We make valves, fittings and their components on our own lines, and water-treatment and food plants are asking us for powered valves. We need an electric rotary actuator for quarter-turn ball and butterfly valves.

1. Duty: 20 N m at the valve stem, and 90° of travel in 90 s.
2. Volume: 20,000 a year.
3. Supply: 230 V AC, 3 W while running. Site cables have three cores: neutral and one switched live for each direction. There is no earth. Fit 1 m of cable, and leave a second M20 x 1.5 entry for later use.
4. If the supply fails, the valve must stay where it is against the full 20 N m.
5. A fitter must then be able to turn the valve by hand with common tools, without opening the housing.
6. It must bolt to ISO 5211 flanges F03, F04 and F05, and drive a 14 mm square stem. Other stems must be possible later without a different actuator.
7. The installer must be able to shorten the travel by at least 30° at either end, in steps of 10° or less.
8. It works outdoors and in wash-down areas, from -20 to +50 °C, sealed to IP66/67. Salt and mild cleaning agents reach it.
9. It must fit within 320 x 180 x 170 mm, without the loose cable, and weigh at most 2 kg, so that the pipework can carry it.
10. Works cost: €55 at most, with tooling spread over four years.
11. Our largest moulding press closes with 200 tonnes. The assembly line has bench presses and power screwdrivers; it has no room for work that must cure, and nobody there welds.

## Design

## A third of a watt, and a hard stop

The stem needs little power: 20 N m x 1.57 rad / 90 s = 0.35 W. A small 12 V brushless motor gives 6.9 mN m at 1,600 rpm, so the reduction must be near 9,600 : 1.

That ratio makes the stop the hard case. I expect the control to cut off at about 26 N m, and the rotor's run-on to bring a stop to about 30 N m. Both are estimates to be tested. The slow parts are sized for 30 N m.

## Four choices that fix the layout

| Choice | Taken | Alternative, and why it loses |
|---|---|---|
| Reduction | six spur stages | A self-locking worm in place of three stages passes about 45 %. The motor would need some 5.7 mN m, plus 1.8 to leave even a plain motor's detent: 7.5 against 6.9. |
| Gear supports | two steel plates in an inner case | Pins in a polypropylene housing: at -20 °C the last mesh's 47.5 mm centres shrink some 0.2 mm more than its steel gears. That takes up 0.15 mm of backlash, and the mesh has 0.12. |
| Hand drive | hub in the open, under the housing | A shaft through the roof needs a second large turning seal, where water lands. |
| Valve mounting | separate filled-nylon plate with a metal nut plate | Valve bolts clamped straight on the polypropylene tub lose their grip as it creeps. |

Cost also decides the housing. Two polypropylene mouldings need no machining beyond holes and threads, and no paint; a cast aluminium housing needs more of both and, with no earth on site, a second layer of insulation inside it.

## Six stages, from plastic to steel

Every pinion has 12 teeth. The wheels have 60, 60, 50, 50, 50 and 64 (of which the output sector keeps 19), which makes 9,645 : 1, so 1,607 rpm gives 90° in 90 s. Tooth forces at 20 N m, before losses, choose the materials:

| Driven wheel | Module | Force | Material |
|---|---|---|---|
| First, second | 0.5 | 0.7 N, 3.5 N | acetal |
| Third | 0.6 | 14 N | sintered steel |
| Fourth, fifth | 0.8, 1.0 | 45 N, 150 N | sintered steel |
| Output sector | 1.25 | 20 / 0.040 = 500 N | sintered steel |

Without losses the motor needs 20 / 9,645 = 2.1 mN m. With greased teeth and pins I estimate 3.2, against a running limit of 4.2 and 6.9 for starting.

The fifth gear's 4 mm pin is the most heavily bent. Taken as a beam across the 24 mm between the plates, with both tooth loads added, it sees 2.5 N m / 6.3 mm³ = 400 MPa, or 600 at a stop. That calls for a hardened dowel. Collars drawn from the 2 mm plates give the slow pins 3.1 mm of support behind the holes' lead-in.

The sector's 34 mm hub turns in two acetal bushes.

## Letting the valve go by hand

Through the closed train a hand would have to turn the rotor 2,400 times in a quarter turn. One mesh must therefore open. Sliding the fifth gear under load takes 0.1 x (500 + 150) = 65 N; sliding the third takes 0.1 x (45 + 14) = 6 N. The third gear slides.

It sits directly under a button in the roof. A screwdriver pushes the button 6.6 mm and turns it 90° to latch it. The gear then stands 5.35 mm down, with at least 1.6 mm between the teeth's ends. The second pinion is long enough to stay in mesh throughout. Springs return the gear and the button.

A 6 mm rod fits either of two holes in the hub. With the supply switched off, it goes in first, because the pushed button frees the valve with up to 20 N m behind it. The button springs back even if the teeth meet end to end, so the rod is rocked until the hub stands fast, and only then let go. The rod must be hard: pulled 100 mm from the axis at 20 N m, it carries 200 N x 50 mm / 21 mm³ = 480 MPa. A second screwdriver's hardened 6 mm shank will do: however far out it is gripped, it sees less than 20 N m / 21 mm³ = 950 MPa.

## Where the stall torque goes

A C45 arm, keyed to the sector's hub by three tabs, strikes one of two stop blocks on the upper plate. Each block can be set in by 45° in 7.5° notches. At 30 N m its four teeth carry 1,020 N. That is 114 MPa on 1.4 x 1.6 mm each, before corner radii are taken off, so the stop screw's friction has to share the load. Its tightening torque, and what that leaves to the teeth, must be worked out before release.

The filled-nylon hollow shaft is weakest at the root of its splines, 21 mm outside and 15.5 inside: 16 MPa in torsion at 20 N m, 23 at 30. That leaves out the notch effect at the spline roots, which has yet to be set against wet nylon's strength and creep at 50 °C. A serrated aluminium adapter in its socket carries the square, so another stem needs only another adapter.

The reaction leaves through two M5 bolts 138 mm apart: 30 / 0.138 = 217 N each. Stainless sleeves take the bolts' pull and locate the tub on the plate. Four keyhole slots serve all three flanges.

A loose ring for each flange centres the valve. It is 35 mm across in the plate's 35.1 mm recess, enters it by 2.8 mm and stands out by 2. The part that stands out is 35 mm across for F05, 30 for F04 and 25 for F03; the bores are 29, 26 and 21 mm. F03's ring is notched for its bolts, and its bore widens at 45° from the plate's face upward, to clear the stem adapter.

## Water and mains

A tongue on the tub squeezes a 2.4 mm EPDM cord to 1.8 in the cover's groove, with all six screws outside it. A 4.5 mm O-ring seals the shaft with a fifth of squeeze, and the shaft is closed at its top. Two O-rings seal the button.

Without an earth, the live parts need double insulation. The board has its own flame-retardant compartment inside the housing, and an isolated module makes the 12 V. An optocoupler senses each switched core, and a controller runs the motor through a three-phase driver. These parts of the board are not in the model yet. The cable enters a gland, rises behind the gear unit and is gripped by a saddle that squeezes its sheath from 6 to 4.6 mm. Three short leads feed the motor. No cable crosses a moving joint.

## Processes at 20,000 a year

| Pieces | Material | Process, and what it asks |
|---|---|---|
| Cover, base | PP | moulded; 3 mm walls, 1.5° draft |
| Mounting plate, hollow shaft | PA6-GF30 | moulded; ribs instead of thick sections |
| Gear case, lid, electronics cover, key, knob | PC-ABS V0 | moulded |
| Cable anchor | PA6 V0 | moulded |
| Fast wheels, bushes, gear sleeves, button and its sleeve, loose centring rings | acetal | moulded |
| Motor pinion | PA6 | moulded, bore reamed |
| Second pinion | phosphor bronze | turned, hobbed |
| Slow gears, sector, end stops | sintered steel | pressed; every form draws along the axis |
| Nut plate | sintered stainless | pressed, tapped |
| Frame plates | galvanised DX51D | stamped; pin holes reamed to a 0.02 mm position |
| Stop arm, stop nuts, clamp | C45, DC01, 316 | stamped |
| Spacers, release axle | C10C, 16MnCr5 | headed |
| Stem adapter | 6061-T6 | extruded, sawn, turned, broached |
| Gasket | EPDM | moulded |
| Springs | stainless 304 | coiled |
| Board | FR4 | routed in a panel, soldered |

Sintering serves the cost aim: the slow gears come out toothed, and only their bores are ground. Motor, supply module, pins, glands, connectors, O-rings and screws are bought.

The base covers about 310 cm² in plan. At 40 MPa that needs some 130 tonnes, so each housing tool has one cavity.

## Building and opening it

The gearbox is built upside down on its upper plate, then closed by staking four spacers. Motor, case, lid and board follow, and the unit is screwed into the base. The cable is connected and the electronics cover closed. The stop arm, laid against its stop, clocks the sector for the shaft's one wide spline. Shaft, clamp, adapter and mounting plate go on next, and the hood last. Joints on the assembly line are pressed, snapped, staked or screwed.

Six screws open the hood for setting the stops. The adapter pulls out by hand.

## Check against the brief

| Need | Verdict |
|---|---|
| 20 N m | to be tested; rests on the friction estimate, the stop notches and the shaft's spline roots |
| 90° in 90 s | met: 1,607 rpm takes 5 V against the back EMF and, even at 6.9 mN m, 5.5 V across the winding: 10.5 of the 12 V |
| 230 V, 3 W | to be tested; the motor takes about 0.8 W at 3.2 mN m |
| Three cores, 1 m cable, second entry | cable and entry met; control by the two switched cores to be tested; with no earth, the double insulation has to be shown by the board's creepage distances and a high-voltage test |
| Holds 20 N m unpowered | to be tested; without friction 2.1 mN m would reach the rotor and turn it past a plain motor's 1.8 mN m detent, so this motor's is 2.2 to 2.6; its 6.9 for starting leaves 4.3 to 4.7 beyond the detent: a tenth or more over the cold gear train's estimated 3.9, and less than the 3.2 x 30 / 20 = 4.8 that would bring 30 N m at a stop |
| Hand drive | to be tested at full torque; needs a hardened rod, such as a second screwdriver's 6 mm shank |
| Flanges, stem | all three bolt circles (36, 42 and 50 mm) and the 14 mm square met; centring met by a loose ring, plain for F05 and stepped for F03 and F04, with notches for F03's bolts; all three rings are packed with the actuator, and add to its cost |
| Shorter travel | met: 45° in 7.5° steps, against 30° in 10° steps, with the hood off |
| IP66/67, -20 to +50 °C, corrosion | to be tested |
| Size | met: 286 x 160 x 150 mm with glands, within 320 x 180 x 170 |
| Mass | met: 1.8 kg of the 2 allowed |
| €55 | not costed: pieces, assembly and tooling over 4 x 20,000 actuators must be priced before release; served by the plastic housing, sintered gears and shared flange slots |
| Press, assembly line | met: about 130 tonnes of the press's 200; nothing cures or is welded |

## Open points

Three things must be ready beside the model that follows:

- The motor is ordered to its detent and starting torque. Release waits until samples show both, from -20 to +50 °C.
- The board's optocouplers, controller, driver and mains input parts have yet to be chosen and laid out.
- The centring rings lie loose in the box, so the model leaves them out. They alter no other piece, and need only be ready for the first delivery.

design.py (build123d, millimetres) builds the pieces and their assembly, and ends with product, the parts list, where each made piece names the folder of its shop programs. Its other words: bodies: what moves as one, the first standing still; joins: how the copies of a body hold; joints: a tree, each at 0 in the pose drawn; after: joints that move first; holds_by: the pair that keeps a setting, or hand, or load; flexible: thin and springy; stops: copies that meet at the end of a range; couples: gears, screws, belts and cables; followers: pushed along until they touch; springs: their two ends; cables: drawn only; order: each copy with the way it comes from, and how far; show: about six seconds of the product at work; yearly: how many are made in a year; spec: the ratings, loads, sizes and flows of such a product; turn: leaves its place by turning; drives: what moves each axis; tools: tool points with their payload; tolerances: datums, sizes and fits that matter, by piece. Part 1 of 3:

FILE: design.py
"""Quarter-turn valve actuator, 20 N m, 90 s, 230 V, in a sealed outer housing. The output axis is x = y = 0."""

import math
from collections import namedtuple

from build123d import *


DRAFT = 1
RIB_DRAFT = 0.6
SHUT_OFF = 4  # lean of the steps on which a mould's halves close
CORNER_R, ROOT_R = 1.1, 0.6  # inside the mouldings, where walls meet and round the bosses' roots
LEAD_IN = 0.5
DRILL_POINT = 118
PITCH = {2: 0.4, 3: 0.5, 4: 0.7, 5: 0.8, 6: 1}  # ISO 261 coarse threads

# Housing, in plan
FRONT, REAR, HALF_WIDTH = -51, 192, 62
MIDDLE = (FRONT + REAR) / 2
FLAT_HALF = 35  # flat middle of the ends and the roof
FACET = 6  # the corners stand back by this
NOTCH_X, NOTCH_Y = -33.5, 49.5  # recess for each corner screw, at the flange
CORNER_SCREW = (-40, 55.7)
SIDE_SCREW = (60, 65.5)
COLUMN_D, COLUMN_BLEND = 13, 2.5
COLUMN_CORE_D, COLUMN_CORE_X = 2.8, 3.7  # two pins core the root of each side column
COVER_SCREWS = [(x, side * y) for side in (-1, 1) for x, y in (CORNER_SCREW, SIDE_SCREW, (2 * MIDDLE - CORNER_SCREW[0], CORNER_SCREW[1]))]
COVER_SCREW_D, COVER_SCREW_L = 3.9, 22
WALL = 3
WALL_DRAFT = 1.5
SEAM = 73.5
LOOP_WIDTH, LOOP_OUT = 15, 5  # loop for a lead seal at the rear

# Cover
HEIGHT = 150
FLANGE = 6
HOOD_INSET = 3
ROOF_KINK, ROOF_FALL, ROOF_BEVEL = 64.5, 3.5, 13  # x; degrees to the rear; degrees to the sides
HOOD_EDGE_R, NOTCH_R = 1.6, 3.5
GATE_X, GATE_MARK_D, GATE_MARK_DEPTH = 85, 5, 1.2  # the dimple where a drill's point takes the sprue off the roof
SEAL_INSET = 2.5  # middle of the gasket, from the rim
GASKET_D, GROOVE_DEPTH = 2.4, 3.2  # EPDM of 40 Shore A: it pushes back 0.65 N a mm, or 75 N and under 3 MPa at each screw
TONGUE_WIDTH, TONGUE_HEIGHT = 1.4, 1.4  # squeezes the gasket by a quarter

# Base
PLATE_HEIGHT = 16
NOSE_Z, NOSE_END = 44, 28
TAIL_Z = 29  # underside of the tub's rear wall
EDGE_Y, EDGE_Z, EDGE_FALL = 61, 51, 4  # slanting lower edge of the sides: its y, z at the front corner, degrees
BEVEL = 15  # of the tub's underside, degrees
KEEL_HALF = 33
TUB_EDGE_R = 1.5
SUMP_INSET, SUMP_START, SUMP_BEVEL = 5, 85, 12
EAR_TIP_Y, EAR_TIP, EAR_ROOT, EAR_FALL = 80, 32, 51, 11  # lengths at the tip and at the keel; degrees outward
EAR_WALL = 1.9
EAR_BOLTS = [(80, -69), (80, 69)]
EAR_HOLE_D, EAR_PAD_Z = 5.3, 42
LIMITER_D, LIMITER_L, LIMITER_BORE = 7, 30, 6.9  # a steel sleeve in each ear takes the bolt's pull, and dowels the base to the plate
LIMITER_Z = EAR_PAD_Z - LIMITER_L
SLOT_Y, SLOT_LENGTH, SLOT_WIDTH = 75.8, 28, 3.2
SLOT_NIB_D, SLOT_NIB_PITCH = 1.6, 16  # two ribs on the slot's outer wall grip the strap
PANEL_LENGTH = 51  # the wall above each ear leans the other way
GLAND_Y, GLAND_Z, GLAND_PAD_D, GLAND_PAD_X = 30, 42.5, 27, 195
GLAND_THREAD, GLAND_PITCH = 20, 1.5
GLAND_BOSS_X = 186.5
SEAL_BOSS_D, SEAL_BOSS_TOP, SEAL_SEAT_Z = 43, 56, 47.8
SHAFT_SEAL_CORD, SHAFT_SEAL_GAP, JOURNAL_PLAY = 4.5, 3.6, 0.9  # squeezed by a fifth, and still tight where a stall lays the shaft against its journal
UNIT_SCREWS = [(x, side * 51.5) for x in (-18, 80) for side in (-1, 1)]
UNIT_SCREW_D, UNIT_SCREW_L = 3.5, 13
RIB = 1.8
SUMP_RIBS = (110, 135, 160)
REAR_CORES = [(52.8, 4.4, PLATE_HEIGHT), (58.2, 2.4, TAIL_Z)]  # y, width, mouth: one each side of the sump's wall
REAR_CORE_X, REAR_CORE_LENGTH = 179.3, 8
BASE_GATE, PLATE_GATE = (MIDDLE, 0), (47, 0)  # on the two faces that lie on each other
GATE_RELIEF_D, GATE_RELIEF = 9, 0.7  # each face has a dimple for the vestige of the other's gate

# Mounting plate
PLATE_FRONT, PLATE_REAR, PLATE_HALF = -45, 187, 33
BLOCK_TIP_Y, BLOCK_TIP, BLOCK_ROOT = 77.5, 29, 48
POCKET_LENGTH, POCKET_WIDTH, POCKET_R = 60, 52, 19
POCKET_FLOOR_R, NUT_PLATE_PLAY = 0.75, 1  # the nut plate stays clear of the pocket's fillet
PLATE_HOLE = (-36, 0)
PLATE_WALL, PLATE_RIB, PLATE_RIBS = 2.6, 1.8, (0, 47, 70.5, 94, 117, 140, 163)
DOWEL_PLAY, DOWEL_FLOAT = 0.15, 0.6  # the far sleeve's hole is a slot, for the base's shrinkage
EAR_NUT_SIZE, EAR_NUT_T = 8, 4  # DIN 557 M5
NUT_PLATE_T, NUT_PLATE_BORE, NUT_CHANNEL_DEPTH = 8, 26, 2
CENTRING_D = 35.1  # takes one of the three loose centring rings in the box: plain for ISO 5211 F05, stepped for F03 and F04
FLANGES = {"F03": (36, 5.5, 8), "F04": (42, 5.5, 8), "F05": (50, 6.6, 10)}  # ISO 5211: bolt circle, hole for M5 or M6, the nut's flats
FLANGE_ANGLE = 45  # ISO 5211 has all three patterns on the diagonals, so that they share four slots
NUT_PLATE_SCREWS = [(-24, 0), (24, 0)]

# Hollow shaft with its hub, and the stem adapter
TRAVEL = 90
LOBE_ANGLE = 131  # at the clockwise stop
HUB_TOP, DISC_Z, LOBE_Z, COLLAR_Z = 43, 35, 29, 27
COLLAR_STEPS = [(32.5, 33), (30.5, 30), (29, COLLAR_Z)]  # diameter and lower edge of each
DISC_R, LOBE_R, LOBE_HALF = 27, 49.5, 55
LEVER_HOLE_D, LEVER_HOLE_Z, LEVER_HOLE_DEPTH = 6.5, 36, 24  # for a rod of 6
ARCH_OFFSET, ARCH_R = 17.5, 10.5
POINTER_SLOT = 3
HUB_RIM, HUB_CORNER_R, HUB_TIP = 2.5, 1, 4.6  # the hub's skirt, its inside corners, and the lobe's solid tips
JOURNAL_D = 30
SPLINE_D, SPLINE_ROOT_D, SPLINE_TEETH = 24, 22, 24
DRIVE_D, DRIVE_ROOT_D, DRIVE_WIDTH, DRIVE_LENGTH = 24, 21, 5, 20  # six straight splines in the sector
MASTER_WIDTH, DRIVE_POINT = 7.5, 3  # one spline is wider, so that the shaft enters one way only; all end in a point
SHAFT_CORE_D = 15.5
ADAPTER_Z, ADAPTER_LENGTH, STEM_SQUARE = 1, 57, 14  # ISO 5211 square of 14 for F05; other stems take another adapter
SOCKET_PLAY, SOCKET_MOUTH_D, SOCKET_MOUTH_DEPTH = 0.1, 24.7, 7
RING_Z, RING_CORD, RING_GROOVE_D, RING_GROOVE_WIDTH = 31, 1.5, 22.3, 2  # an O-ring, squeezed by 18%, keeps the adapter in the socket's mouth

# Release button
BUTTON = (76, -25.5)
BUTTON_TOP = 149.3
BEZEL_D, BEZEL_T, BUTTON_D = 17, 2, 10.5
SLEEVE_D, SLEEVE_SHANK_D, SLEEVE_END, SLEEVE_SEAT_Z = 14.8, 13, 126, 138
SLEEVE_KEY_WIDTH, SLEEVE_KEY_LENGTH = 2, 6  # four keys take the screwdriver's torque into the cover
BEZEL_SEAL_CORD, BEZEL_SEAL_ROOM = 1.5, 2.1
SEAL_LEAD, SEAL_LEAD_R = 18, 0.3  # angle of the cones that lead an O-ring in, and the radius on their edges
SLEEVE_NOSE_D = 14.35  # the ring slips over the keys and the cone's small end unstretched
SEAT_MOUTH_D, SEAT_MOUTH_Z = 17.8, 148.6  # the cover's bore opens to the fitted ring's outside
SLEEVE_SHOULDER_Z = BUTTON_TOP - BEZEL_T - BEZEL_SEAL_ROOM
CLIP_D, CLIP_T = 21, 0.4
BUTTON_HEAD, BUTTON_STEM_D, BUTTON_PUSH = 1.5, 6, 6.6
BUTTON_TIP = 124.5
BUTTON_FLAT = 0.4  # a flat on the head's rim keeps the gate's vestige off the sleeve
BUTTON_SPRING = dict(wire=0.6, outer=8.8, active_coils=4, free_length=19)
BUTTON_SPRING_Z, STEM_SEAL_ROOM = 136, 2
CROSS_PIN_D, CROSS_PIN_L, CROSS_PIN_Z, CROSS_HOLE_D = 2.5, 12, 131, 2.48
LATCH_NOTCH = 0.4  # latched, the release gear is 5.35 down and out of mesh by 1.6

# Glands and cable
GLAND_FLATS, GLAND_HEIGHT, GLAND_HEX = 24, 38, 21
CABLE_D, CABLE_END_X = 6, 300
PLUG_D = 7  # stops the second gland

# Gear train, from the motor on: 9,645 to 1, so 1,607 rpm gives 90 degrees in 90 s
DEDENDUM, MOULDED_DEDENDUM = 1.25, 1.45  # in modules; the plastic stages have deeper roots, since their wheels grow when warm
Stage = namedtuple("Stage", "module wheel backlash dedendum", defaults=[DEDENDUM])
STAGES = [Stage(0.5, 60, 0.1, MOULDED_DEDENDUM), Stage(0.5, 60, 0.1, MOULDED_DEDENDUM), Stage(0.6, 50, 0.12), Stage(0.8, 50, 0.14), Stage(1, 50, 0.12), Stage(1.25, 64, 0.12)]
PINION_TEETH, SHIFT, PRESSURE_ANGLE = 12, 0.4, 20  # the wheels are shifted back as far
PINION_SHARE = 0.3  # of the backlash
SECTOR_TEETH, SECTOR_WIDTH = 19, 8
LAST_PIN_ANGLE, MOTOR_ANGLE = 12, 45
END_PLAY, MOULDED_PLAY, DRILLED_PLAY, METAL_PLAY = 0.25, 0.25, 0.1, 0.05
Gear = namedtuple("Gear", "pinion wheel hub_d pin_d")  # spans of the teeth above the lower plate
GEARS = [
    Gear((2.1, 5.9), (20.6, 23.3), 4.8, 2.5),
    Gear((END_PLAY, 17.3), (2.5, 5.5), 4.5, 2.5),
    Gear((17, 22.5), (14, 17), None, 3),
    Gear((7.25, 19), (19, 22.5), 10.5, 4),
    Gear((END_PLAY, 11), (11, 16), 12, 4),
]
GEAR_GATE, GEAR_GATE_SINK = (5.5, 0), 0.1  # the bore's drill takes the sprue off the first wheel's web, its rim so deep
WHEEL_BORE, WHEEL_SEAT_D, WHEEL_HUB_D, WHEEL_HUB_END = 8, 8.08, 12, 0.5  # the second wheel is centred on its pinion's cropped teeth
WHEEL_KEY_D, WHEEL_KEY_PLAY = 6.7, 0.1  # and drives them by twelve keys that reach in between
STEEL_GEAR_LENGTH, GEAR_SLEEVE_L, GEAR_SLEEVE_D = 16.5, 7, 8  # a sleeve fills the rest of each pin
WINDOWS = {4: 6, 5: 8}  # five holes lighten each steel wheel
RELEASE = 7.5  # the third gear's travel to its stop
AXLE_D, AXLE_COLLAR_D, AXLE_COLLAR_T, AXLE_ENDS = 2.94, 5.5, 1.5, (60, 98.5)
RELEASE_BORE = 3  # ground
RELEASE_SPRING = dict(wire=0.5, outer=4.8, active_coils=8, free_length=16)  # its axle keeps it off the second wheel's teeth; free, it ends 2.5 short of the axle's tip
SHIM_T = 0.5

# Gear frame
LOWER_Z, GAP, SHEET = 63, 24, 2
DECK = LOWER_Z + SHEET
UPPER_Z = DECK + GAP
FRAME_TOP = UPPER_Z + SHEET
LOWER_ENDS, LOWER_HALF = (-29.5, 104), 35.5
SPACERS = [(-19, -29), (-19, 29), (70, 29), (97, -18)]
SPACER_D, TENON_D, TENON_HEAD_D, TENON_HEAD_T = 7, 4, 6, 0.9
PIN_COLLAR_D, PIN_COLLAR, PIN_MOUTH = 5.8, 1.5, 0.4  # the plates are drawn out to collars round the slow pins
FAST_PIN_L, SLOW_PIN_L, PIN_FLOAT = 28, 32, 0.3  # each pin is shut in between a pad of the case and the lid
PIN_POSITION = 0.02  # zone of the pins' holes in both plates
HUB_D, HUB_SHOULDER_D = 34, 37.5
BUSH_D, BUSH_FLANGE_D, BUSH_FLANGE_T, BUSH_LENGTH = 37, 41, 1.2, 3.2
BUSH_KEY_WIDTH, BUSH_KEY_R = 4, 20.2  # notch in each plate
BARB_WIDTH, BARB_CATCH, BARB_Z = 5, 0.35, -SHEET - 0.1  # three barbs snap each bush into its plate
SHOULDER_Z = 61  # the hollow shaft bears on the sector's hub
ARM_Z, ARM_T = FRAME_TOP + BUSH_LENGTH - SHEET + 0.5, 3
SHAFT_TOP = ARM_Z + ARM_T
ARM_R, ARM_RING_R, ARM_TAB_WIDTH, ARM_TAB_R = 30, 21, 7, 12.5
ARM_TABS, ARM_TAB_ANGLE = 3, 60  # a tab stands beside each face that strikes, and takes the stall past the thin ring
ARM_ROOT_R, TAB_MOUTH = 1.2, 2  # the arm's inside corners; the hub's notches open out to clear them
STOP_R, STOP_ANGLE, STOP_HALF, STOP_WIDTH, STOP_HEIGHT = 26.5, 51, 18, 10, 5.5
STOP_SLOT_WIDTH, STOP_STEP, STOP_STEPS = 4.4, 7.5, 6  # each stop can be set in by 45 degrees, notch by notch
STOP_TOOTH, STOP_KEY_HEIGHT = (1.5, 2.3, 1.5), 1.6  # depth, and half angles at the foot and the tip
STOP_HOLE_D, STOP_NUT = 4.3, (9.6, 10.6, 4)
STOP_LEG, STOP_NUT_PLAY = 7, 0.3  # two legs reach through the slot and straddle the nut, however far it is loosened
CLAMP_D, CLAMP_T, CLAMP_SCREW_D, CLAMP_SCREW_L = 39, 1.5, 4.2, 16

# Motor
MOTOR_D, MOTOR_HEIGHT, MOTOR_SHAFT_D, MOTOR_PILOT_D = 28, 10.5, 2.5, 9
MOTOR_EAR_R, MOTOR_EAR_ANGLE, MOTOR_BASE_T, MOTOR_SCREW_D = 16.5, 70, 1, 2
PINION_Z, PINION_LENGTH, PINION_BORE = 85, 3.8, MOTOR_SHAFT_D - 0.03
LEAD_X, LEAD_Y, LEAD_PITCH, LEAD_D = 41, 1, 2, 1  # the three phase leads

# Inner case
CASE_FRONT, CASE_STEP, CASE_REAR, CASE_HALF = -33, 63, 108, 46.5
CASE_REAR_HALF, CASE_CORNER = 45.5, 10.5
CASE_Z, CASE_WALL, CASE_FLOOR = 58, 2.2, 2.4
LUG_HEIGHT, POST_D, POST_REACH, SPIGOT_END = 5, 6.4, 5.7, 53.5
CASE_SCREWS = [(x, side * 39.5) for x in (-24, 25, 90) for side in (-1, 1)]
CASE_SCREW_D, CASE_SCREW_L, BOARD_SCREW_L = 2.9, 13, 9.5
LID_T, BOX_FRONT, BOX_HALF, BOX_SEAM, BOX_TOP = 2, 34.5, 35.5, 103, 124
BOX_SCREWS = [(68, side * 40) for side in (-1, 1)]
KEY_PAD, KEY_STEM_D, KEY_FLANGE_Z, KEY_FLANGE_T = (12, 10), 3.8, 114, 1.5
WELL_D, WELL_DEPTH = 15.5, 2.4  # clears the button's cross pin
COVER_PLAY = 0.6  # above the key's flange and the knob's
KNOB, KNOB_D, KNOB_TURN = (45, 16), 10, 90
ANCHOR_Y, ANCHOR_Z, ANCHOR_SIZE, ANCHOR_ENDS = -13, 111, 11, (105.6, 120.6)
ANCHOR_X = sum(ANCHOR_ENDS) / 2
ANCHOR_GRIP, ANCHOR_RIB, ANCHOR_T, ANCHOR_BOSS_D = 4.6, 1, 2.5, 6.6  # screwed home, its ribs squeeze the sheath from 6 to 4.6
ANCHOR_SEAT = ANCHOR_Z + ANCHOR_GRIP / 2 + ANCHOR_RIB
ANCHOR_SCREWS = [(ANCHOR_X, ANCHOR_Y + side * 7.2) for side in (-1, 1)]

# Board
BOARD_ENDS, BOARD_HALF, BOARD_Z, BOARD_T = (37.5, 103.5), 32.5, 104.5, 1.6
BOARD_TOP = BOARD_Z + BOARD_T
BOARD_SCREWS = [(42, 28), (63, -28), (99, -28), (99, 28)]
TERMINAL, TERMINAL_PITCH, CORE_D = (89, ANCHOR_Y), 5.08, 2.1
HEADER_HEIGHT, CORE_HEIGHT, SHEATH_END = 4.5, 7, 104
SUPPLY, SUPPLY_PINS = (73, 20.5), [(14.54, -2.5), (14.54, 2.5), (-14.54, -7.5), (-14.54, 7.5)]
SOCKET = (48, LEAD_Y)
SWITCH_SIZE, SWITCH_HEIGHT, SWITCH_PITCH = 10, 5, 2.54


def level(z):
    return Plane.XY.offset(z)


def tan(degrees):
    return math.tan(math.radians(degrees))


def polar(radius, angle, centre=(0, 0)):
    return (centre[0] + radius * math.cos(math.radians(angle)), centre[1] + radius * math.sin(math.radians(angle)))


def pilot(screw):
    """Cored hole for a thread-forming screw."""
    return round(0.8 * screw, 1)


def drafted(height, angle=DRAFT, mode=Mode.ADD, radius=0):
    """Extrudes the last sketch; its sides lean in by angle as they leave it, and radius rounds the far end."""
    solids = []
    for solid in extrude(amount=height, mode=Mode.PRIVATE).solids():
        start = solid.faces().sort_by(Axis.Z)[0 if height > 0 else -1].center()
        sides = [face for face in solid.faces() if abs(face.normal_at().Z) < 1e-6]
        solid = solid.draft(sides, Plane(start, z_dir=(0, 0, height)), angle)
        solids.append(solid.fillet(radius, solid.faces().sort_by(Axis.Z)[-1 if height > 0 else 0].edges()) if radius else solid)
    add(solids, mode=mode)


def pegs(places, d, start, end, angle=RIB_DRAFT, mode=Mode.ADD):
    """Round bosses or cored holes along z: d across at start, narrower toward end."""
    length = abs(end - start)
    add([Solid.make_cone(d / 2, d / 2 - length * tan(angle), length, Plane((*at, start), z_dir=(0, 0, end - start))) for at in places], mode=mode)


def bosses(places, d, start, end, angle=RIB_DRAFT, radius=ROOT_R):
    """Pegs with a fillet round the root."""
    length, foot = abs(end - start), d / 2 + radius + 0.1
    with BuildSketch(Plane.XZ, mode=Mode.PRIVATE) as half:
        Polygon((0, -0.2), (foot, -0.2), (foot, 0), (d / 2, 0), (d / 2 - length * tan(angle), length), (0, length))
        fillet(half.vertices().sort_by_distance((d / 2, 0))[0], radius)
    boss = Solid.revolve(half.sketch.face(), 360, Axis.Z)
    add([Plane((*at, start), z_dir=(0, 0, end - start)) * boss for at in places])


def corners(sketch):
    """A sketch's vertices where its outline turns sharply."""
    ends = [(edge @ end, edge % end) for edge in sketch.edges() for end in (0, 1)]
    headings = lambda vertex: [heading for point, heading in ends if (point - Vector(vertex)).length < 1e-4]
    return [vertex for vertex in sketch.vertices() if Vector.cross(*headings(vertex)).length > 0.01]


def holes(places, d, start, end, angle=RIB_DRAFT):
    pegs(places, d, start, end, angle, Mode.SUBTRACT)


def mouths(places, d, z, way=-1, size=LEAD_IN):
    """Lead-in chamfers on holes that run from z the given way."""
    holes(places, d + 2 * size, z, z + way * (size + 0.2), 45)


def turned(*profile, at=(0, 0), mode=Mode.ADD):
    """Revolves an outline of (radius, z) about an upright axis."""
    add(Solid.revolve(Face(Wire.make_polygon([(at[0] + r, at[1], z) for r, z in profile])), 360, Axis((*at, 0), (0, 0, 1))), mode=mode)


def both_sides(half):
    """An outline from its +y half, given from rear to front."""
    return [*half, *[(x, -y) for x, y in reversed(half)]]


def both_ends(quarter):
    """The housing's outline from its front +y quarter, given from the side to the end."""
    return both_sides([*[(2 * MIDDLE - x, y) for x, y in reversed(quarter)], *quarter])


def rim_outline(inset=0):
    lean = FACET / (HALF_WIDTH - FLAT_HALF)
    knee = FLAT_HALF - inset * math.tan(math.atan(lean) / 2)
    return both_ends([(FRONT + inset + (HALF_WIDTH - inset - knee) * lean, HALF_WIDTH - inset), (FRONT + inset, knee)])


def hood_outline(inset):
    """The rim's outline, led inside the four corner screws."""
    lean = FACET / (HALF_WIDTH - FLAT_HALF)
    knee = FLAT_HALF - inset * math.tan(math.atan(lean) / 2)
    x, y = NOTCH_X + inset - HOOD_INSET, NOTCH_Y - inset + HOOD_INSET
    return both_ends([(x, HALF_WIDTH - inset), (x, y), (FRONT + inset + (y - knee) * lean, y), (FRONT + inset, knee)])


def seal_line(outward=0):
    """The gasket's path, or a line beside it."""
    convex, concave, knee = 2.2 + outward, NOTCH_R - outward, 10 + outward
    quarter = [convex, concave, convex, knee]
    with BuildLine() as line:
        FilletPolyline(*hood_outline(SEAL_INSET - outward), radius=2 * (quarter[::-1] + quarter), close=True)
    return line.wire()


def seal_band(width):
    with BuildSketch() as band:
        add(Face(seal_line(width / 2), [seal_line(-width / 2)]))
    return band.sketch


def slope(point, to_rear=0, outward=0, side=1):
    """A plane through point that falls by degrees toward +x and toward the side."""
    return Plane((point[0], side * point[1], point[2]), z_dir=(tan(to_rear), side * tan(outward), 1))


def spline_outline(grow=0):
    """The stem adapter's serration, with grow added all round."""
    pitch = 360 / SPLINE_TEETH
    foot, land = 0.34 + grow / 5, 0.16 + grow / 5
    tooth = ((SPLINE_ROOT_D, -foot), (SPLINE_D, -land), (SPLINE_D, land), (SPLINE_ROOT_D, foot))
    with BuildSketch() as outline:
        Polygon(*[polar(d / 2 + grow, (k + share) * pitch) for k in range(SPLINE_TEETH) for d, share in tooth])
    return outline.sketch


def drive_outline(grow=0, point=0):
    """The hollow shaft's six splines, the master on +x, with grow added all round and point taken off their flanks."""
    with BuildSketch() as outline:
        for k in range(6):
            with Locations(polar(DRIVE_D / 2, 60 * k)):
                Rectangle(DRIVE_D / 4, (DRIVE_WIDTH if k else MASTER_WIDTH) + 2 * (grow - point), rotation=60 * k)
        Circle(DRIVE_D / 2 + grow, mode=Mode.INTERSECT)
        Circle(DRIVE_ROOT_D / 2 + grow)
        fillet(outline.vertices().filter_by(lambda v: abs(v.Y) > 0.1), 0.5)
    return outline.sketch


# ---------------------------------------------------------------- outer housing


def creases(body):
    """A body's edges where its faces meet at over 30 degrees."""
    normals = lambda edge: [face.normal_at(edge @ 0.5) for face in body.faces() if edge in face.edges()]
    return [edge for edge in body.edges() if Vector.get_angle(*normals(edge)) > 30]


def hood(inset, start, drop):
    """The cover's body: leaning walls under a roof of six facets."""
    with BuildPart() as body:
        with BuildSketch(level(start)):
            Polygon(*hood_outline(inset))
        drafted(HEIGHT - drop - start, WALL_DRAFT)
        kink = (ROOF_KINK, FLAT_HALF, HEIGHT - drop)
        split(bisect_by=slope(kink, ROOF_FALL), keep=Keep.BOTTOM)
        for side in (-1, 1):
            for fall in (0, ROOF_FALL):
                split(bisect_by=slope(kink, fall, ROOF_BEVEL, side), keep=Keep.BOTTOM)
        upright = [edge for edge in body.edges() if abs(edge.tangent_at().Z) > 0.9]
        in_notch = [edge for edge in upright if abs(abs(edge.center().Y) - NOTCH_Y + drop) < 3 and abs(edge.center().X - MIDDLE) < MIDDLE - NOTCH_X + 2]
        fillet(in_notch, NOTCH_R if not drop else NOTCH_R + 1)
        if not drop:
            fillet([edge for edge in creases(body) if edge.bounding_box().max.Z > start + 1], HOOD_EDGE_R)
    return body.part


def seal_loop(z, rise, run):
    """Half of the loop at the rear: a wedge from the seam with a window through it."""
    with BuildPart() as loop:
        with BuildSketch(level(SEAM)):
            with Locations((REAR + (LOOP_OUT - run) / 2, 0)):
                Rectangle(LOOP_OUT + run, LOOP_WIDTH)
        drafted(z - SEAM)
        split(bisect_by=Plane((REAR + LOOP_OUT, 0, SEAM + rise), z_dir=(1, 0, math.copysign(0.9, rise))), keep=Keep.BOTTOM)
        with BuildSketch(level(SEAM)):
            with Locations((REAR + 1.7, 0)):
                Rectangle(2.4, LOOP_WIDTH - 5)
        drafted(z - SEAM, -DRAFT, Mode.SUBTRACT)
    return loop.part


GATE_POINT_Z = HEIGHT - (GATE_X - ROOF_KINK) * tan(ROOF_FALL) - GATE_MARK_DEPTH
GATE_RIM_Z = GATE_POINT_Z + GATE_MARK_D / 2 / tan(DRILL_POINT / 2)


def sleeve_keys(grow=0):
    """The button sleeve's four keys, with grow added all round."""
    with BuildSketch() as keys:
        for turn in (45, 135):
            RectangleRounded(SLEEVE_NOSE_D - 0.15 + 2 * grow, SLEEVE_KEY_WIDTH + 2 * grow, 0.3 + grow, rotation=turn)
    return keys.sketch


def sleeve_seat():
    """The cover's bore for the bezel and its O-ring, with a cone that leads the ring in."""
    bore = lambda z: BEZEL_D / 2 + 0.1 - (HEIGHT - z) * tan(RIB_DRAFT)
    mouth = SEAT_MOUTH_D / 2
    throat = SEAT_MOUTH_Z - (mouth - bore(SEAT_MOUTH_Z)) / tan(SEAL_LEAD)
    with BuildPart() as seat:
        with BuildSketch(Plane.XZ) as half:
            Polygon((0, SLEEVE_SHOULDER_Z), (bore(SLEEVE_SHOULDER_Z), SLEEVE_SHOULDER_Z), (bore(throat), throat), (mouth, SEAT_MOUTH_Z), (mouth + (HEIGHT - SEAT_MOUTH_Z) * tan(DRAFT), HEIGHT), (0, HEIGHT))
            fillet(half.vertices().sort_by_distance((bore(throat), throat))[0], SEAL_LEAD_R)
        revolve(axis=Axis.Z)
    return seat.part


def make_cover(degated=True):
    top = SEAM + FLANGE
    with BuildPart() as cover:
        with BuildSketch(level(SEAM)) as flange:
            Polygon(*rim_outline())
            for x, y in COVER_SCREWS[1::3]:
                with Locations((x, math.copysign(SIDE_SCREW[1] - COLUMN_D / 2, y))):
                    SlotOverall(2 * COLUMN_D, COLUMN_D, rotation=90)
            fillet([v for v in flange.vertices() if abs(abs(v.Y) - HALF_WIDTH) < 0.01 and abs(v.X - SIDE_SCREW[0]) > COLUMN_D], TUB_EDGE_R)
            fillet([v for v in flange.vertices() if abs(abs(v.Y) - HALF_WIDTH) < 0.01 and abs(v.X - SIDE_SCREW[0]) < COLUMN_D], COLUMN_BLEND)
        drafted(FLANGE)
        fillet(cover.faces().sort_by(Axis.Z)[-1].edges(), 0.8)
        add(hood(HOOD_INSET, top, 0))
        add(seal_loop(top + 6, 4, 4))
        with BuildSketch(level(top)):  # above the flange only its cheeks stand
            with Locations((REAR + 0.1, 0)):
                Rectangle(5.6, LOOP_WIDTH - 4.8)
        drafted(FLANGE + 1, -DRAFT, Mode.SUBTRACT)
        add(hood(HOOD_INSET + WALL - FLANGE * tan(WALL_DRAFT), SEAM, WALL), mode=Mode.SUBTRACT)
        with BuildSketch(level(SEAM)):  # gasket groove
            add(seal_band(GASKET_D + 0.1))
        drafted(GROOVE_DEPTH, mode=Mode.SUBTRACT)
        holes(COVER_SCREWS, COVER_SCREW_D + 0.6, top, SEAM)
        # seat of the button's sleeve
        pegs([BUTTON], BEZEL_D + 5, BUTTON_TOP - 2, SLEEVE_SHOULDER_Z - 2, DRAFT)
        pegs([BUTTON], SLEEVE_SHANK_D + 5.6, SLEEVE_SHOULDER_Z - 2, SLEEVE_SEAT_Z, DRAFT)
        add(Pos(*BUTTON) * sleeve_seat(), mode=Mode.SUBTRACT)
        holes([BUTTON], SLEEVE_SHANK_D + 0.4, SLEEVE_SHOULDER_Z, SLEEVE_SEAT_Z)
        with BuildSketch(level(SLEEVE_SHOULDER_Z)):
            with Locations(BUTTON):
                add(sleeve_keys(0.15))
        drafted(-SLEEVE_KEY_LENGTH - 0.4, RIB_DRAFT, Mode.SUBTRACT)
        if degated:
            turned((0, GATE_POINT_Z), (GATE_MARK_D / 2, GATE_RIM_Z), (0, GATE_RIM_Z), at=(GATE_X, 0), mode=Mode.SUBTRACT)
    return cover.part


def make_gasket():
    with BuildPart() as gasket:
        path = seal_line()
        with BuildSketch(Plane(path @ 0, z_dir=path % 0)):
            Circle(GASKET_D / 2)
        sweep(path=path)
    return gasket.part


def edge_plane(side, lift=0, outward=-BEVEL):
    """Planes that hinge on the slanting lower edge of a side wall."""
    return slope((FRONT + FACET, EDGE_Y, EDGE_Z + lift), EDGE_FALL, outward, side)


def ear_top(side, drop=0):
    return edge_plane(side, 0.3 - drop, EAR_FALL)


def wing(tip_y, tip, root, side, inset=0):
    """Outline of an ear, or of the plate's block under it, from the keel outward."""
    lean = (root - tip) / 2 / (tip_y - KEEL_HALF)
    half = lambda y: tip / 2 + (tip_y - y) * lean - inset * math.hypot(1, lean)
    near, far = KEEL_HALF - 2 * WALL, tip_y - inset
    return [(MIDDLE + side * way * half(y), side * y) for way, y in ((-1, near), (1, near), (1, far), (-1, far))]


def tub(wall):
    """The base's body without its ears, less a wall all round."""
    with BuildPart() as upper:
        with BuildSketch(level(SEAM)):
            Polygon(*rim_outline(wall))
        drafted(TAIL_Z + wall - SEAM, WALL_DRAFT)
        for side in (-1, 1):
            split(bisect_by=edge_plane(side, wall), keep=Keep.TOP)
        if not wall:
            fillet([edge for edge in creases(upper) if edge.bounding_box().min.Z < SEAM - 1 and edge.center().X > FRONT + 3], TUB_EDGE_R)
        with BuildSketch(level(NOSE_Z + wall)):  # raised nose
            with Locations((MIDDLE - EAR_TIP / 2 + 4, 0)):
                Rectangle(2 * REAR, 4 * HALF_WIDTH, align=(Align.MAX, Align.CENTER))
        drafted(-NOSE_Z, -WALL_DRAFT, Mode.SUBTRACT)
    with BuildPart() as sump:
        top = NOSE_Z + wall + 1
        rear = [(x + (SUMP_INSET - HOOD_INSET), y) for x, y in rim_outline(SUMP_INSET + wall)[:2]]
        with BuildSketch(level(top)):
            Polygon(*both_sides([*rear, (SUMP_START, rear[1][1]), (SUMP_START, KEEL_HALF - wall / 2), (NOSE_END + wall, KEEL_HALF - wall / 2)]))
        drafted(PLATE_HEIGHT + wall - top, WALL_DRAFT)
        for side in (-1, 1):
            split(bisect_by=slope((0, KEEL_HALF, PLATE_HEIGHT + wall), 0, -SUMP_BEVEL, side), keep=Keep.TOP)
        if not wall:
            fillet([edge for edge in creases(sump) if edge.bounding_box().min.Z < top - 1 and abs(edge.center().X - SUMP_START) > WALL and edge.center().Z > PLATE_HEIGHT + 0.1], TUB_EDGE_R)
    return upper.part + sump.part


def base_room():
    """The room inside the base, between the corner columns; the nose's floor runs on over the ears."""
    root, tip = wing(EAR_TIP_Y, EAR_TIP, EAR_ROOT, 1, -0.2)[1:3]
    with BuildPart() as room:
        with BuildSketch(level(SEAM)):
            add(Face(seal_line(-TONGUE_WIDTH / 2)))
        drafted(PLATE_HEIGHT - SEAM, RIB_DRAFT)
        add(tub(WALL), mode=Mode.INTERSECT)
        with BuildSketch(level(NOSE_Z + WALL)):
            Polygon(root, tip, (NOSE_END, tip[1]), (NOSE_END, root[1]))
            Rectangle(4 * REAR, 2 * (KEEL_HALF - WALL), mode=Mode.SUBTRACT)
            mirror(about=Plane.XZ)
        drafted(-NOSE_Z, -WALL_DRAFT, Mode.SUBTRACT)
    return room.part


def ear(side):
    with BuildPart() as block:
        with BuildSketch(level(SEAM - 20)) as plan:
            Polygon(*wing(EAR_TIP_Y, EAR_TIP, EAR_ROOT, side, -0.2))
            fillet([v for v in plan.vertices() if abs(v.Y) > HALF_WIDTH], TUB_EDGE_R + 0.5)
        drafted(PLATE_HEIGHT + 20 - SEAM)
        split(bisect_by=ear_top(side), keep=Keep.BOTTOM)
    return block.part


def wall_panel(side, reach=0):
    """The side wall above an ear, with its screw column; with reach, the room in front of it."""
    with BuildPart() as panel:
        with BuildSketch(level(SEAM)):
            with Locations((MIDDLE, side * (HALF_WIDTH + reach / 2))):
                Rectangle(PANEL_LENGTH, 4 + reach)
        drafted(PLATE_HEIGHT - SEAM, WALL_DRAFT)
        for way in (-1, 1):  # the parting line steps down along its ends
            split(bisect_by=Plane((MIDDLE + way * PANEL_LENGTH / 2, 0, SEAM), z_dir=(way, 0, -tan(SHUT_OFF))), keep=Keep.BOTTOM)
        if not reach:
            split(bisect_by=Plane((0, side * HALF_WIDTH, SEAM), z_dir=(0, side, tan(RIB_DRAFT))), keep=Keep.BOTTOM)
            with BuildSketch(level(SEAM)):
                with Locations((SIDE_SCREW[0], side * (SIDE_SCREW[1] - COLUMN_D / 2))):
                    SlotOverall(2 * COLUMN_D, COLUMN_D, rotation=90)
            drafted(NOSE_Z - 4 - SEAM, -RIB_DRAFT)
        split(bisect_by=ear_top(side), keep=Keep.TOP)
        if not reach:
            upright = [edge for edge in creases(panel) if abs(edge.tangent_at().Z) > 0.9]
            fillet([edge for edge in upright if abs(edge.center().Y) > HALF_WIDTH and abs(edge.center().X - SIDE_SCREW[0]) < COLUMN_D], COLUMN_BLEND)
    return panel.part


def ear_hollow(side):
    """The room under an ear, up to the shelf inside the base and the ear's sloping top."""
    with BuildPart() as hollow:
        with BuildSketch(level(PLATE_HEIGHT)):
            Polygon(*wing(EAR_TIP_Y, EAR_TIP, EAR_ROOT, side, EAR_WALL + 0.4))
            Rectangle(4 * REAR, 2 * KEEL_HALF - 1, mode=Mode.SUBTRACT)
        drafted(NOSE_Z - PLATE_HEIGHT, RIB_DRAFT)
        with BuildPart(mode=Mode.SUBTRACT):
            with BuildSketch(level(NOSE_Z)):
                with Locations((MIDDLE, side * (HALF_WIDTH - WALL - 1 + EAR_TIP / 2))):
                    Rectangle(2 * EAR_ROOT, EAR_TIP)
            drafted(-12)
            split(bisect_by=ear_top(side, WALL), keep=Keep.TOP)
    return hollow.part


def gland_plane(side, x):
    return Plane((x, side * GLAND_Y, GLAND_Z), x_dir=(0, 1, 0), z_dir=(1, 0, 0))


def gland_hole(side, tapped):
    """M20 x 1.5 for a cable gland, or the cored hole that is tapped."""
    with BuildPart() as hole:
        with BuildSketch(gland_plane(side, GLAND_PAD_X)):
            Circle((GLAND_THREAD if tapped else GLAND_THREAD - GLAND_PITCH) / 2)
        extrude(amount=GLAND_BOSS_X - 3 - GLAND_PAD_X, taper=0 if tapped else RIB_DRAFT)
    return hole.part


def make_base(machined=True):
    floor = NOSE_Z + WALL
    with BuildPart() as base:
        add(tub(0))
        for side in (-1, 1):
            add(ear(side))
            add(wall_panel(side))
            with BuildSketch(gland_plane(side, GLAND_PAD_X)):
                Circle(GLAND_PAD_D / 2)
            extrude(amount=GLAND_BOSS_X - GLAND_PAD_X, taper=-DRAFT)
        add(seal_loop(SEAM - 7, -1.5, 2))
        add(base_room(), mode=Mode.SUBTRACT)
        with BuildSketch(level(SEAM)):  # tongue that presses the gasket
            add(seal_band(TONGUE_WIDTH))
        drafted(TONGUE_HEIGHT, 3)
        # ears: hollow from below, with a tube for the bolt and a slot for a strap
        for side in (-1, 1):
            add(ear_hollow(side), mode=Mode.SUBTRACT)
        pegs(EAR_BOLTS, EAR_HOLE_D + 5, EAR_PAD_Z - 3, PLATE_HEIGHT)
        with BuildSketch(level(EAR_PAD_Z - 4)):  # a web passes the reaction torque from each tube to the ear's wall
            with Locations(*[(x + 5.3, y) for x, y in EAR_BOLTS]):
                Rectangle(4, 5)
        drafted(PLATE_HEIGHT + 4 - EAR_PAD_Z, RIB_DRAFT)
        pegs(EAR_BOLTS, EAR_HOLE_D + 5.4, EAR_PAD_Z - 3, EAR_PAD_Z, DRAFT)
        with BuildSketch(level(EAR_PAD_Z)):
            with Locations(*EAR_BOLTS):
                Circle(EAR_HOLE_D / 2 + 2.6)
        drafted(3, -10, Mode.SUBTRACT)
        holes(EAR_BOLTS, LIMITER_BORE - 0.2, PLATE_HEIGHT, EAR_PAD_Z)
        if machined:
            with Locations(*[(*at, PLATE_HEIGHT) for at in EAR_BOLTS]):
                Cylinder(LIMITER_BORE / 2, EAR_PAD_Z - PLATE_HEIGHT, align=(Align.CENTER, Align.CENTER, Align.MIN), mode=Mode.SUBTRACT)
        mouths(EAR_BOLTS, LIMITER_BORE, PLATE_HEIGHT, 1, 0.3)
        with BuildSketch(level(EAR_PAD_Z + 1)):
            with Locations((MIDDLE, -SLOT_Y), (MIDDLE, SLOT_Y)):
                RectangleRounded(SLOT_LENGTH, SLOT_WIDTH, 1)
            with Locations((MIDDLE, 0)):
                with GridLocations(SLOT_NIB_PITCH, 2 * SLOT_Y + SLOT_WIDTH + 0.6, 2, 2):
                    Circle(SLOT_NIB_D / 2, mode=Mode.SUBTRACT)
        drafted(-8.5, RIB_DRAFT, Mode.SUBTRACT)
        # cover screws: pilots from above, the rest of each column cored from below
        screw_end = SEAM + FLANGE - COVER_SCREW_L - 1
        holes(COVER_SCREWS, pilot(COVER_SCREW_D) + 0.1, SEAM, screw_end)
        mouths(COVER_SCREWS, pilot(COVER_SCREW_D) + 0.1, SEAM)
        holes([at for at in COVER_SCREWS if at[0] < MIDDLE], 7.5, TAIL_Z + 3, screw_end - 2)
        holes([(SIDE_SCREW[0] + way * COLUMN_CORE_X, side * HALF_WIDTH) for way in (-1, 1) for side in (-1, 1)], COLUMN_CORE_D, SEAM, screw_end)
        for y, width, start in REAR_CORES:
            with BuildSketch(level(start)):
                with Locations(*[(REAR_CORE_X, side * y) for side in (-1, 1)]):
                    SlotOverall(REAR_CORE_LENGTH, width)
            drafted(screw_end - 2 - start, RIB_DRAFT, Mode.SUBTRACT)
        # bearing and seal seat of the hollow shaft
        pegs([(0, 0)], SEAL_BOSS_D, floor, SEAL_BOSS_TOP)
        holes([(0, 0)], JOURNAL_D + JOURNAL_PLAY, NOSE_Z, SEAL_SEAT_Z)
        holes([(0, 0)], JOURNAL_D + 2 * SHAFT_SEAL_GAP + 0.13, SEAL_BOSS_TOP, SEAL_SEAT_Z)
        mouths([(0, 0)], JOURNAL_D + JOURNAL_PLAY, NOSE_Z, 1)
        mouths([(0, 0)], JOURNAL_D + 2 * SHAFT_SEAL_GAP + 0.13, SEAL_BOSS_TOP)
        # bosses of the inner unit, tied to the walls, and ribs in the sump
        with BuildSketch(level(CASE_Z - 2)):
            with Locations(*[(x, y + math.copysign(4.5, y)) for x, y in UNIT_SCREWS]):
                Rectangle(RIB, 7)
        drafted(-6.2, -RIB_DRAFT)
        for x, y in UNIT_SCREWS:
            pegs([(x, y)], 2.4 * UNIT_SCREW_D, floor + (1.5 if x < 0 else 0), CASE_Z)
        with BuildSketch(level(floor + 3)):
            with Locations(*[(x, y + math.copysign(4.5, y)) for x, y in UNIT_SCREWS if x > 0]):
                Rectangle(RIB + 0.13, 7.13)
        drafted(-4, -RIB_DRAFT)
        holes(UNIT_SCREWS, pilot(UNIT_SCREW_D), CASE_Z, CASE_Z + LUG_HEIGHT - UNIT_SCREW_L - 0.8)
        mouths(UNIT_SCREWS, pilot(UNIT_SCREW_D), CASE_Z)
        with BuildPart():
            with BuildSketch(level(PLATE_HEIGHT + WALL - 1)):
                with Locations(*[(x, 0) for x in SUMP_RIBS]):
                    Rectangle(RIB, 2 * HALF_WIDTH)
            drafted(8, RIB_DRAFT)
            add(tub(WALL / 2), mode=Mode.INTERSECT)
        holes([PLATE_GATE], GATE_RELIEF_D, PLATE_HEIGHT, PLATE_HEIGHT + GATE_RELIEF, 45)
        add([gland_hole(side, machined) for side in (-1, 1)], mode=Mode.SUBTRACT)
    return base.part


def flange_slots(grow=0):
    """Four keyhole slots for the valve's bolts, on any of the three circles."""
    with BuildSketch() as slots:
        for circle, hole, _ in FLANGES.values():
            with PolarLocations(circle / 2, 4, FLANGE_ANGLE):
                Circle(hole / 2 + grow)
        fillet([v for v in slots.vertices() if abs(abs(v.X) - abs(v.Y)) > 1], 1)
    return slots.sketch


def nut_channels():
    """A channel along each slot keeps the bolt's nut from turning: M5 inside, M6 outside."""
    circle, _, large = FLANGES["F05"]
    narrow, wide = FLANGES["F03"][2] / 2 + 0.1, large / 2 + 0.1
    step = circle / 2 - wide * tan(30)
    half = [(POCKET_LENGTH, wide), (step, wide), (step - (wide - narrow) * tan(30), narrow), (NUT_PLATE_BORE / 3, narrow)]
    with BuildSketch() as channels:
        with PolarLocations(0, 4, FLANGE_ANGLE):
            Polygon(*both_sides(half))
    return channels.sketch


def plate_plan(inset=0):
    with BuildSketch() as plan:
        with Locations(((PLATE_FRONT + PLATE_REAR) / 2, 0)):
            Rectangle(PLATE_REAR - PLATE_FRONT - 2 * inset, 2 * (PLATE_HALF - inset))
        for side in (-1, 1):
            Polygon(*wing(BLOCK_TIP_Y, BLOCK_TIP, BLOCK_ROOT, side, inset))
        if not inset:
            fillet(plan.vertices(), 1)
    return plan.sketch


def make_mounting_plate():
    under = PLATE_HEIGHT - WALL
    with BuildPart() as plate:
        with BuildSketch():
            add(plate_plan())
        drafted(PLATE_HEIGHT, WALL_DRAFT)
        with BuildSketch() as cells:  # hollow below, between ribs
            add(plate_plan(PLATE_WALL))
            RectangleRounded(POCKET_LENGTH + 2 * RIB, POCKET_WIDTH + 2 * RIB, POCKET_R + RIB, mode=Mode.SUBTRACT)
            with Locations(*[(x, 0) for x in PLATE_RIBS]):
                Rectangle(PLATE_RIB, 2 * PLATE_HALF, mode=Mode.SUBTRACT)
            with Locations((POCKET_LENGTH / 2, 0)):
                Rectangle(PLATE_REAR, PLATE_RIB, align=(Align.MIN, Align.CENTER), mode=Mode.SUBTRACT)
            with Locations(*[(MIDDLE, side * (PLATE_HALF - PLATE_WALL / 2)) for side in (-1, 1)]):
                Rectangle(2 * BLOCK_ROOT, PLATE_WALL, mode=Mode.SUBTRACT)
            with Locations(*[(x + 1, y + math.copysign(1, y)) for x, y in EAR_BOLTS]):  # a boss in each block's corner
                RectangleRounded(EAR_NUT_SIZE + 6.6, EAR_NUT_SIZE + 6.6, 1.5, mode=Mode.SUBTRACT)
            fillet(corners(cells), CORNER_R + 0.18)
        drafted(under, RIB_DRAFT, Mode.SUBTRACT, CORNER_R)
        with BuildSketch(level(PLATE_HEIGHT)):  # pocket of the nut plate
            RectangleRounded(POCKET_LENGTH, POCKET_WIDTH, POCKET_R)
        drafted(WALL - PLATE_HEIGHT, DRAFT, Mode.SUBTRACT, POCKET_FLOOR_R)
        with BuildSketch():  # the valve's face, ISO 5211
            Circle(CENTRING_D / 2)
            add(flange_slots(0.1))
        drafted(WALL, -DRAFT, Mode.SUBTRACT)
        for at in NUT_PLATE_SCREWS:
            turned((0, 0), (3.45, 0), (3.44, 0.2), (1.7, 1.95), (1.68, WALL), (0, WALL), at=at, mode=Mode.SUBTRACT)
        holes([PLATE_HOLE], 5, PLATE_HEIGHT, under)
        holes([BASE_GATE], GATE_RELIEF_D, PLATE_HEIGHT, PLATE_HEIGHT - GATE_RELIEF, 45)
        # the ears' sleeves pass through to square nuts in pockets
        for (x, y), length in zip(EAR_BOLTS, (0, DOWEL_FLOAT)):
            with BuildSketch(level(LIMITER_Z)):
                with Locations((x, y)):
                    RectangleRounded(EAR_NUT_SIZE + 0.25, EAR_NUT_SIZE + 0.25 + length, 0.4)
            drafted(-LIMITER_Z, -RIB_DRAFT, Mode.SUBTRACT)
            for z, way, grow, lean in ((LIMITER_Z, PLATE_HEIGHT - LIMITER_Z, 0, RIB_DRAFT), (PLATE_HEIGHT - LEAD_IN, LEAD_IN, 0.05, 45)):
                with BuildSketch(level(z)):
                    with Locations((x, y)):
                        d = LIMITER_D + DOWEL_PLAY + grow
                        SlotOverall(d + length, d, rotation=90) if length else Circle(d / 2)
                drafted(way, -lean, Mode.SUBTRACT)
    return plate.part


def nut_plate_plan(tapped):
    with BuildSketch() as plan:
        RectangleRounded(POCKET_LENGTH - 2 * NUT_PLATE_PLAY, POCKET_WIDTH - 2 * NUT_PLATE_PLAY, POCKET_R - NUT_PLATE_PLAY)
        Circle(NUT_PLATE_BORE / 2, mode=Mode.SUBTRACT)
        add(flange_slots(), mode=Mode.SUBTRACT)
        with Locations(*NUT_PLATE_SCREWS):
            Circle((3 if tapped else 3 - PITCH[3]) / 2, mode=Mode.SUBTRACT)
    return plan.sketch


def make_nut_plate(tapped=True):
    with BuildPart() as plate:
        extrude(nut_plate_plan(tapped), amount=NUT_PLATE_T)
        with BuildSketch(level(NUT_PLATE_T - NUT_CHANNEL_DEPTH)):
            add(nut_channels())
        drafted(NUT_CHANNEL_DEPTH, -5, Mode.SUBTRACT)
    return plate.part


# ---------------------------------------------------------------- output shaft


def lobe_plan(inset=0):
    """The hub in plan: a disc, and a lobe that carries the lever holes."""
    with BuildSketch() as plan:
        tips = [polar(LOBE_R, LOBE_ANGLE + way * LOBE_HALF) for way in (-1, 1)]
        reach = LOBE_HALF + math.degrees(math.acos(DISC_R / LOBE_R))
        touches = [polar(DISC_R, LOBE_ANGLE + way * reach) for way in (-1, 1)]
        with BuildLine():
            ThreePointArc(tips[0], polar(LOBE_R, LOBE_ANGLE), tips[1])
            Line(tips[1], touches[1])
            ThreePointArc(touches[1], polar(DISC_R, LOBE_ANGLE + 180), touches[0])
            Line(touches[0], tips[0])
        make_face()
        if inset:
            offset(amount=-inset)
        else:
            fillet(corners(plan), 1)
    return plan.sketch


def lever_plane(way):
    """At the mouth of a lever hole, facing out."""
    x, y = polar(1, LOBE_ANGLE + way * TRAVEL / 2)
    return Plane((LOBE_R * x, LOBE_R * y, LEVER_HOLE_Z), x_dir=(-y, x, 0), z_dir=(x, y, 0))

def make_hollow_shaft():
    skin, socket_top = HUB_TOP - WALL, ADAPTER_Z + ADAPTER_LENGTH
    along = Plane(origin=(0, 0, 0), x_dir=(*polar(1, LOBE_ANGLE), 0), z_dir=(*polar(1, LOBE_ANGLE - 90), 0))
    across = Plane(origin=(0, 0, 0), x_dir=(*polar(1, LOBE_ANGLE + 90), 0), z_dir=(*polar(1, LOBE_ANGLE), 0))
    with BuildPart() as shaft:
        with BuildSketch(level(HUB_TOP)):
            add(lobe_plan())
        drafted(LOBE_Z - HUB_TOP)
        with BuildSketch(level(LOBE_Z)) as hollow:  # hollow below, but for a rib round each lever hole
            add(lobe_plan(HUB_RIM))
            for way in (-1, 1):
                with Locations(polar(LOBE_R, LOBE_ANGLE + way * TRAVEL / 2)):
                    Rectangle(2 * LEVER_HOLE_DEPTH + 2 * WALL, LEVER_HOLE_D + 4.5, rotation=LOBE_ANGLE + way * TRAVEL / 2, mode=Mode.SUBTRACT)
                with Locations(polar(LOBE_R, LOBE_ANGLE + way * LOBE_HALF)):  # the lobe's tip closes the slit beside the rib
                    Rectangle(2 * HUB_TIP, 10, rotation=LOBE_ANGLE + way * TRAVEL / 2, mode=Mode.SUBTRACT)
            with Locations(polar(LOBE_R, LOBE_ANGLE)):
                Rectangle(24, POINTER_SLOT + 5, rotation=LOBE_ANGLE, mode=Mode.SUBTRACT)
            fillet(corners(hollow), HUB_CORNER_R + 0.25)
        drafted(skin - LOBE_Z, DRAFT, Mode.SUBTRACT, HUB_CORNER_R)
        with BuildSketch(along):  # the skirt rises from the lobe to the disc
            Polygon((18, LOBE_Z), (2, DISC_Z), (-LOBE_R, DISC_Z), (-LOBE_R, LOBE_Z))
        extrude(amount=LOBE_R, both=True, mode=Mode.SUBTRACT)
        with BuildSketch(across.offset(DISC_R + 6)):  # two arches in the lobe's rim
            with Locations(*[(way * ARCH_OFFSET, LOBE_Z - 0.5) for way in (-1, 1)]):
                Circle(ARCH_R)
        extrude(amount=LOBE_R, mode=Mode.SUBTRACT)
        with BuildSketch(level(LOBE_Z)):  # socket of the plug-in pointer
            with Locations(polar(LOBE_R, LOBE_ANGLE)):
                Rectangle(18, POINTER_SLOT, rotation=LOBE_ANGLE)
        drafted(skin - 1 - LOBE_Z, mode=Mode.SUBTRACT)
        for way in (-1, 1):
            with BuildSketch(lever_plane(way)):
                Circle(LEVER_HOLE_D / 2)
            extrude(amount=-LEVER_HOLE_DEPTH, taper=RIB_DRAFT, mode=Mode.SUBTRACT)
        # collar, seal track, spline and neck
        for d, edge in COLLAR_STEPS:
            pegs([(0, 0)], d, skin, edge)
        track = JOURNAL_D / 2 + 0.07
        turned((0, HUB_TOP), (track, HUB_TOP), (track - 0.17, SHOULDER_Z - 1), (track - 0.7, SHOULDER_Z), (0, SHOULDER_Z))
        fillet([edge for edge in shaft.edges().filter_by_position(Axis.Z, skin, HUB_TOP) if edge.is_closed and edge.geom_type == GeomType.CIRCLE], HUB_CORNER_R)
        with BuildSketch(level(SHOULDER_Z)):
            add(drive_outline())
        drafted(DRIVE_LENGTH - DRIVE_POINT, RIB_DRAFT)
        neck_z, neck = SHOULDER_Z + DRIVE_LENGTH, DRIVE_ROOT_D / 2 - 0.3
        for z, point in ((neck_z - DRIVE_POINT, 0), (neck_z, 1.2)):
            with BuildSketch(level(z)):
                add(drive_outline((SHOULDER_Z - z) * tan(RIB_DRAFT) - 0.02, point))
        loft(ruled=True)
        turned((0, neck_z), (neck, neck_z), (neck - 0.15, SHAFT_TOP - 1), (neck - 0.8, SHAFT_TOP), (0, SHAFT_TOP))
        # the adapter's socket, with a smooth mouth for its O-ring; the core behind it stays blind
        mouth = COLLAR_Z + SOCKET_MOUTH_DEPTH
        with BuildSketch(level(socket_top)):
            add(spline_outline(SOCKET_PLAY))
        drafted(mouth - socket_top, -0.5, Mode.SUBTRACT)
        pegs([(0, 0)], SOCKET_MOUTH_D, mouth, COLLAR_Z, -0.5, Mode.SUBTRACT)
        holes([(0, 0)], SOCKET_MOUTH_D + 1.4, COLLAR_Z, COLLAR_Z + 1.6, 25)
        holes([(0, 0)], SHAFT_CORE_D, socket_top, SHAFT_TOP - WALL)
        pegs([(0, 0)], 2.1 * CLAMP_SCREW_D, SHAFT_TOP - WALL, SHAFT_TOP - CLAMP_SCREW_L - 1.5, DRAFT)
        holes([(0, 0)], pilot(CLAMP_SCREW_D) + 0.2, SHAFT_TOP, SHAFT_TOP - CLAMP_SCREW_L + 0.5)
        mouths([(0, 0)], pilot(CLAMP_SCREW_D) + 0.2, SHAFT_TOP)
    return shaft.part


def make_stem_adapter():
    with BuildPart() as adapter:
        with BuildSketch():
            add(spline_outline())
            Rectangle(STEM_SQUARE + 0.1, STEM_SQUARE + 0.1, mode=Mode.SUBTRACT)
        extrude(amount=ADAPTER_LENGTH)
        r, end = SPLINE_D / 2 + 0.2, SPLINE_ROOT_D / 2 - 0.2
        turned((0, 0), (end, 0), (r, r - end), (r, ADAPTER_LENGTH - r + end), (end, ADAPTER_LENGTH), (0, ADAPTER_LENGTH), mode=Mode.INTERSECT)
        low, high = (RING_Z - ADAPTER_Z + way * RING_GROOVE_WIDTH / 2 for way in (-1, 1))
        turned((RING_GROOVE_D / 2, low), (r, low), (r, high), (RING_GROOVE_D / 2, high), mode=Mode.SUBTRACT)
    return adapter.part


# ---------------------------------------------------------------- release button


def make_button_sleeve():
    """Its shoulder bears in the cover, its keys stop it turning there, and a push-on clip holds it from below."""
    bezel, stop, washer = BUTTON_TOP - BEZEL_T, BUTTON_TOP - BUTTON_HEAD - BUTTON_PUSH, BUTTON_SPRING_Z - 0.5
    end, slot = SLEEVE_END - 1.5, CROSS_PIN_D + 0.3
    with BuildPart() as sleeve:
        pegs([(0, 0)], BEZEL_D, bezel, BUTTON_TOP)
        chamfer(sleeve.faces().sort_by(Axis.Z)[-1].edges(), 0.3)
        with BuildSketch(Plane.XZ) as land:  # the O-ring's land, and the cone that leads it on
            crest = SLEEVE_SHOULDER_Z + (SLEEVE_D - SLEEVE_NOSE_D) / 2 / tan(SEAL_LEAD)
            r = SLEEVE_D / 2 - (bezel - crest) * tan(RIB_DRAFT)
            Polygon((0, SLEEVE_SHOULDER_Z), (SLEEVE_NOSE_D / 2, SLEEVE_SHOULDER_Z), (r, crest), (SLEEVE_D / 2, bezel), (0, bezel))
            fillet(land.vertices().sort_by_distance((r, crest))[0], SEAL_LEAD_R)
        revolve(axis=Axis.Z)
        pegs([(0, 0)], SLEEVE_SHANK_D + 2 * (SLEEVE_SHOULDER_Z - SLEEVE_SEAT_Z) * tan(RIB_DRAFT), SLEEVE_SHOULDER_Z, end)
        chamfer(sleeve.faces().sort_by(Axis.Z)[0].edges(), 0.3)
        with BuildSketch(level(SLEEVE_SHOULDER_Z)):
            add(sleeve_keys())
        drafted(-SLEEVE_KEY_LENGTH, RIB_DRAFT)
        holes([(0, 0)], BUTTON_D + 0.4, BUTTON_TOP, stop)
        holes([(0, 0)], 9.4, stop, washer)
        holes([(0, 0)], BUTTON_STEM_D + 2.3, washer, washer - STEM_SEAL_ROOM)
        holes([(0, 0)], BUTTON_STEM_D + 0.5, end, washer - STEM_SEAL_ROOM)
        mouths([(0, 0)], BUTTON_D + 0.4, BUTTON_TOP, size=0.3)
        # bayonet: the cross pin leaves its slot, turns a quarter clockwise and rises into a notch
        with BuildSketch(level(end)):
            Rectangle(SLEEVE_D, slot + 0.15)
        drafted(CROSS_PIN_Z + CROSS_PIN_D / 2 - end, RIB_DRAFT, Mode.SUBTRACT)
        with BuildSketch(level(end)):
            with Locations(*[(way * (SLEEVE_D - slot) / 2, -way * (SLEEVE_D - slot) / 2) for way in (-1, 1)]):
                Rectangle(SLEEVE_D - 0.2, SLEEVE_D - 0.2)
        drafted(SLEEVE_END - end, mode=Mode.SUBTRACT)
        with BuildSketch(Plane.XZ):
            with Locations((0, SLEEVE_END + LATCH_NOTCH - CROSS_PIN_D / 2)):
                Circle(CROSS_PIN_D / 2 + 0.02)
        extrude(amount=SLEEVE_D, both=True, mode=Mode.SUBTRACT)
    return sleeve.part


def cross_recess(z, span, depth, width):
    """A screwdriver's cross, sunk from z."""
    with BuildPart(mode=Mode.PRIVATE) as recess:
        with BuildSketch(level(z)):
            Rectangle(span, width)
            Rectangle(width, span)
        drafted(-depth, 2)
        pegs([(0, 0)], span, z, z - depth, 27, Mode.INTERSECT)
    add(recess.part, mode=Mode.SUBTRACT)


def make_button(drilled=True):
    neck = BUTTON_TOP - BUTTON_HEAD
    with BuildPart() as button:
        pegs([(0, 0)], BUTTON_D, neck, BUTTON_TOP)
        chamfer(button.faces().sort_by(Axis.Z)[-1].edges(), 0.3)
        split(bisect_by=Plane((BUTTON_D / 2 - BUTTON_FLAT, 0, neck), z_dir=(1, 0, tan(RIB_DRAFT))), keep=Keep.BOTTOM)
        pegs([(0, 0)], BUTTON_STEM_D + 0.2, neck, BUTTON_TIP)
        chamfer(button.faces().sort_by(Axis.Z)[0].edges(), 0.4)
        holes([(0, 0)], 2.6, BUTTON_TIP, BUTTON_TOP - 5)
        cross_recess(BUTTON_TOP, 6, 2.8, 1.3)
        if drilled:
            with Locations(Location((0, 0, CROSS_PIN_Z), (0, 90, 0))):
                Cylinder(CROSS_HOLE_D / 2, BUTTON_D, mode=Mode.SUBTRACT)
    return button.part


# ---------------------------------------------------------------- gear train


def centres(stage):
    return stage.module * (stage.wheel + PINION_TEETH) / 2


def bearing(a, b):
    return math.degrees(math.atan2(b[1] - a[1], b[0] - a[0]))
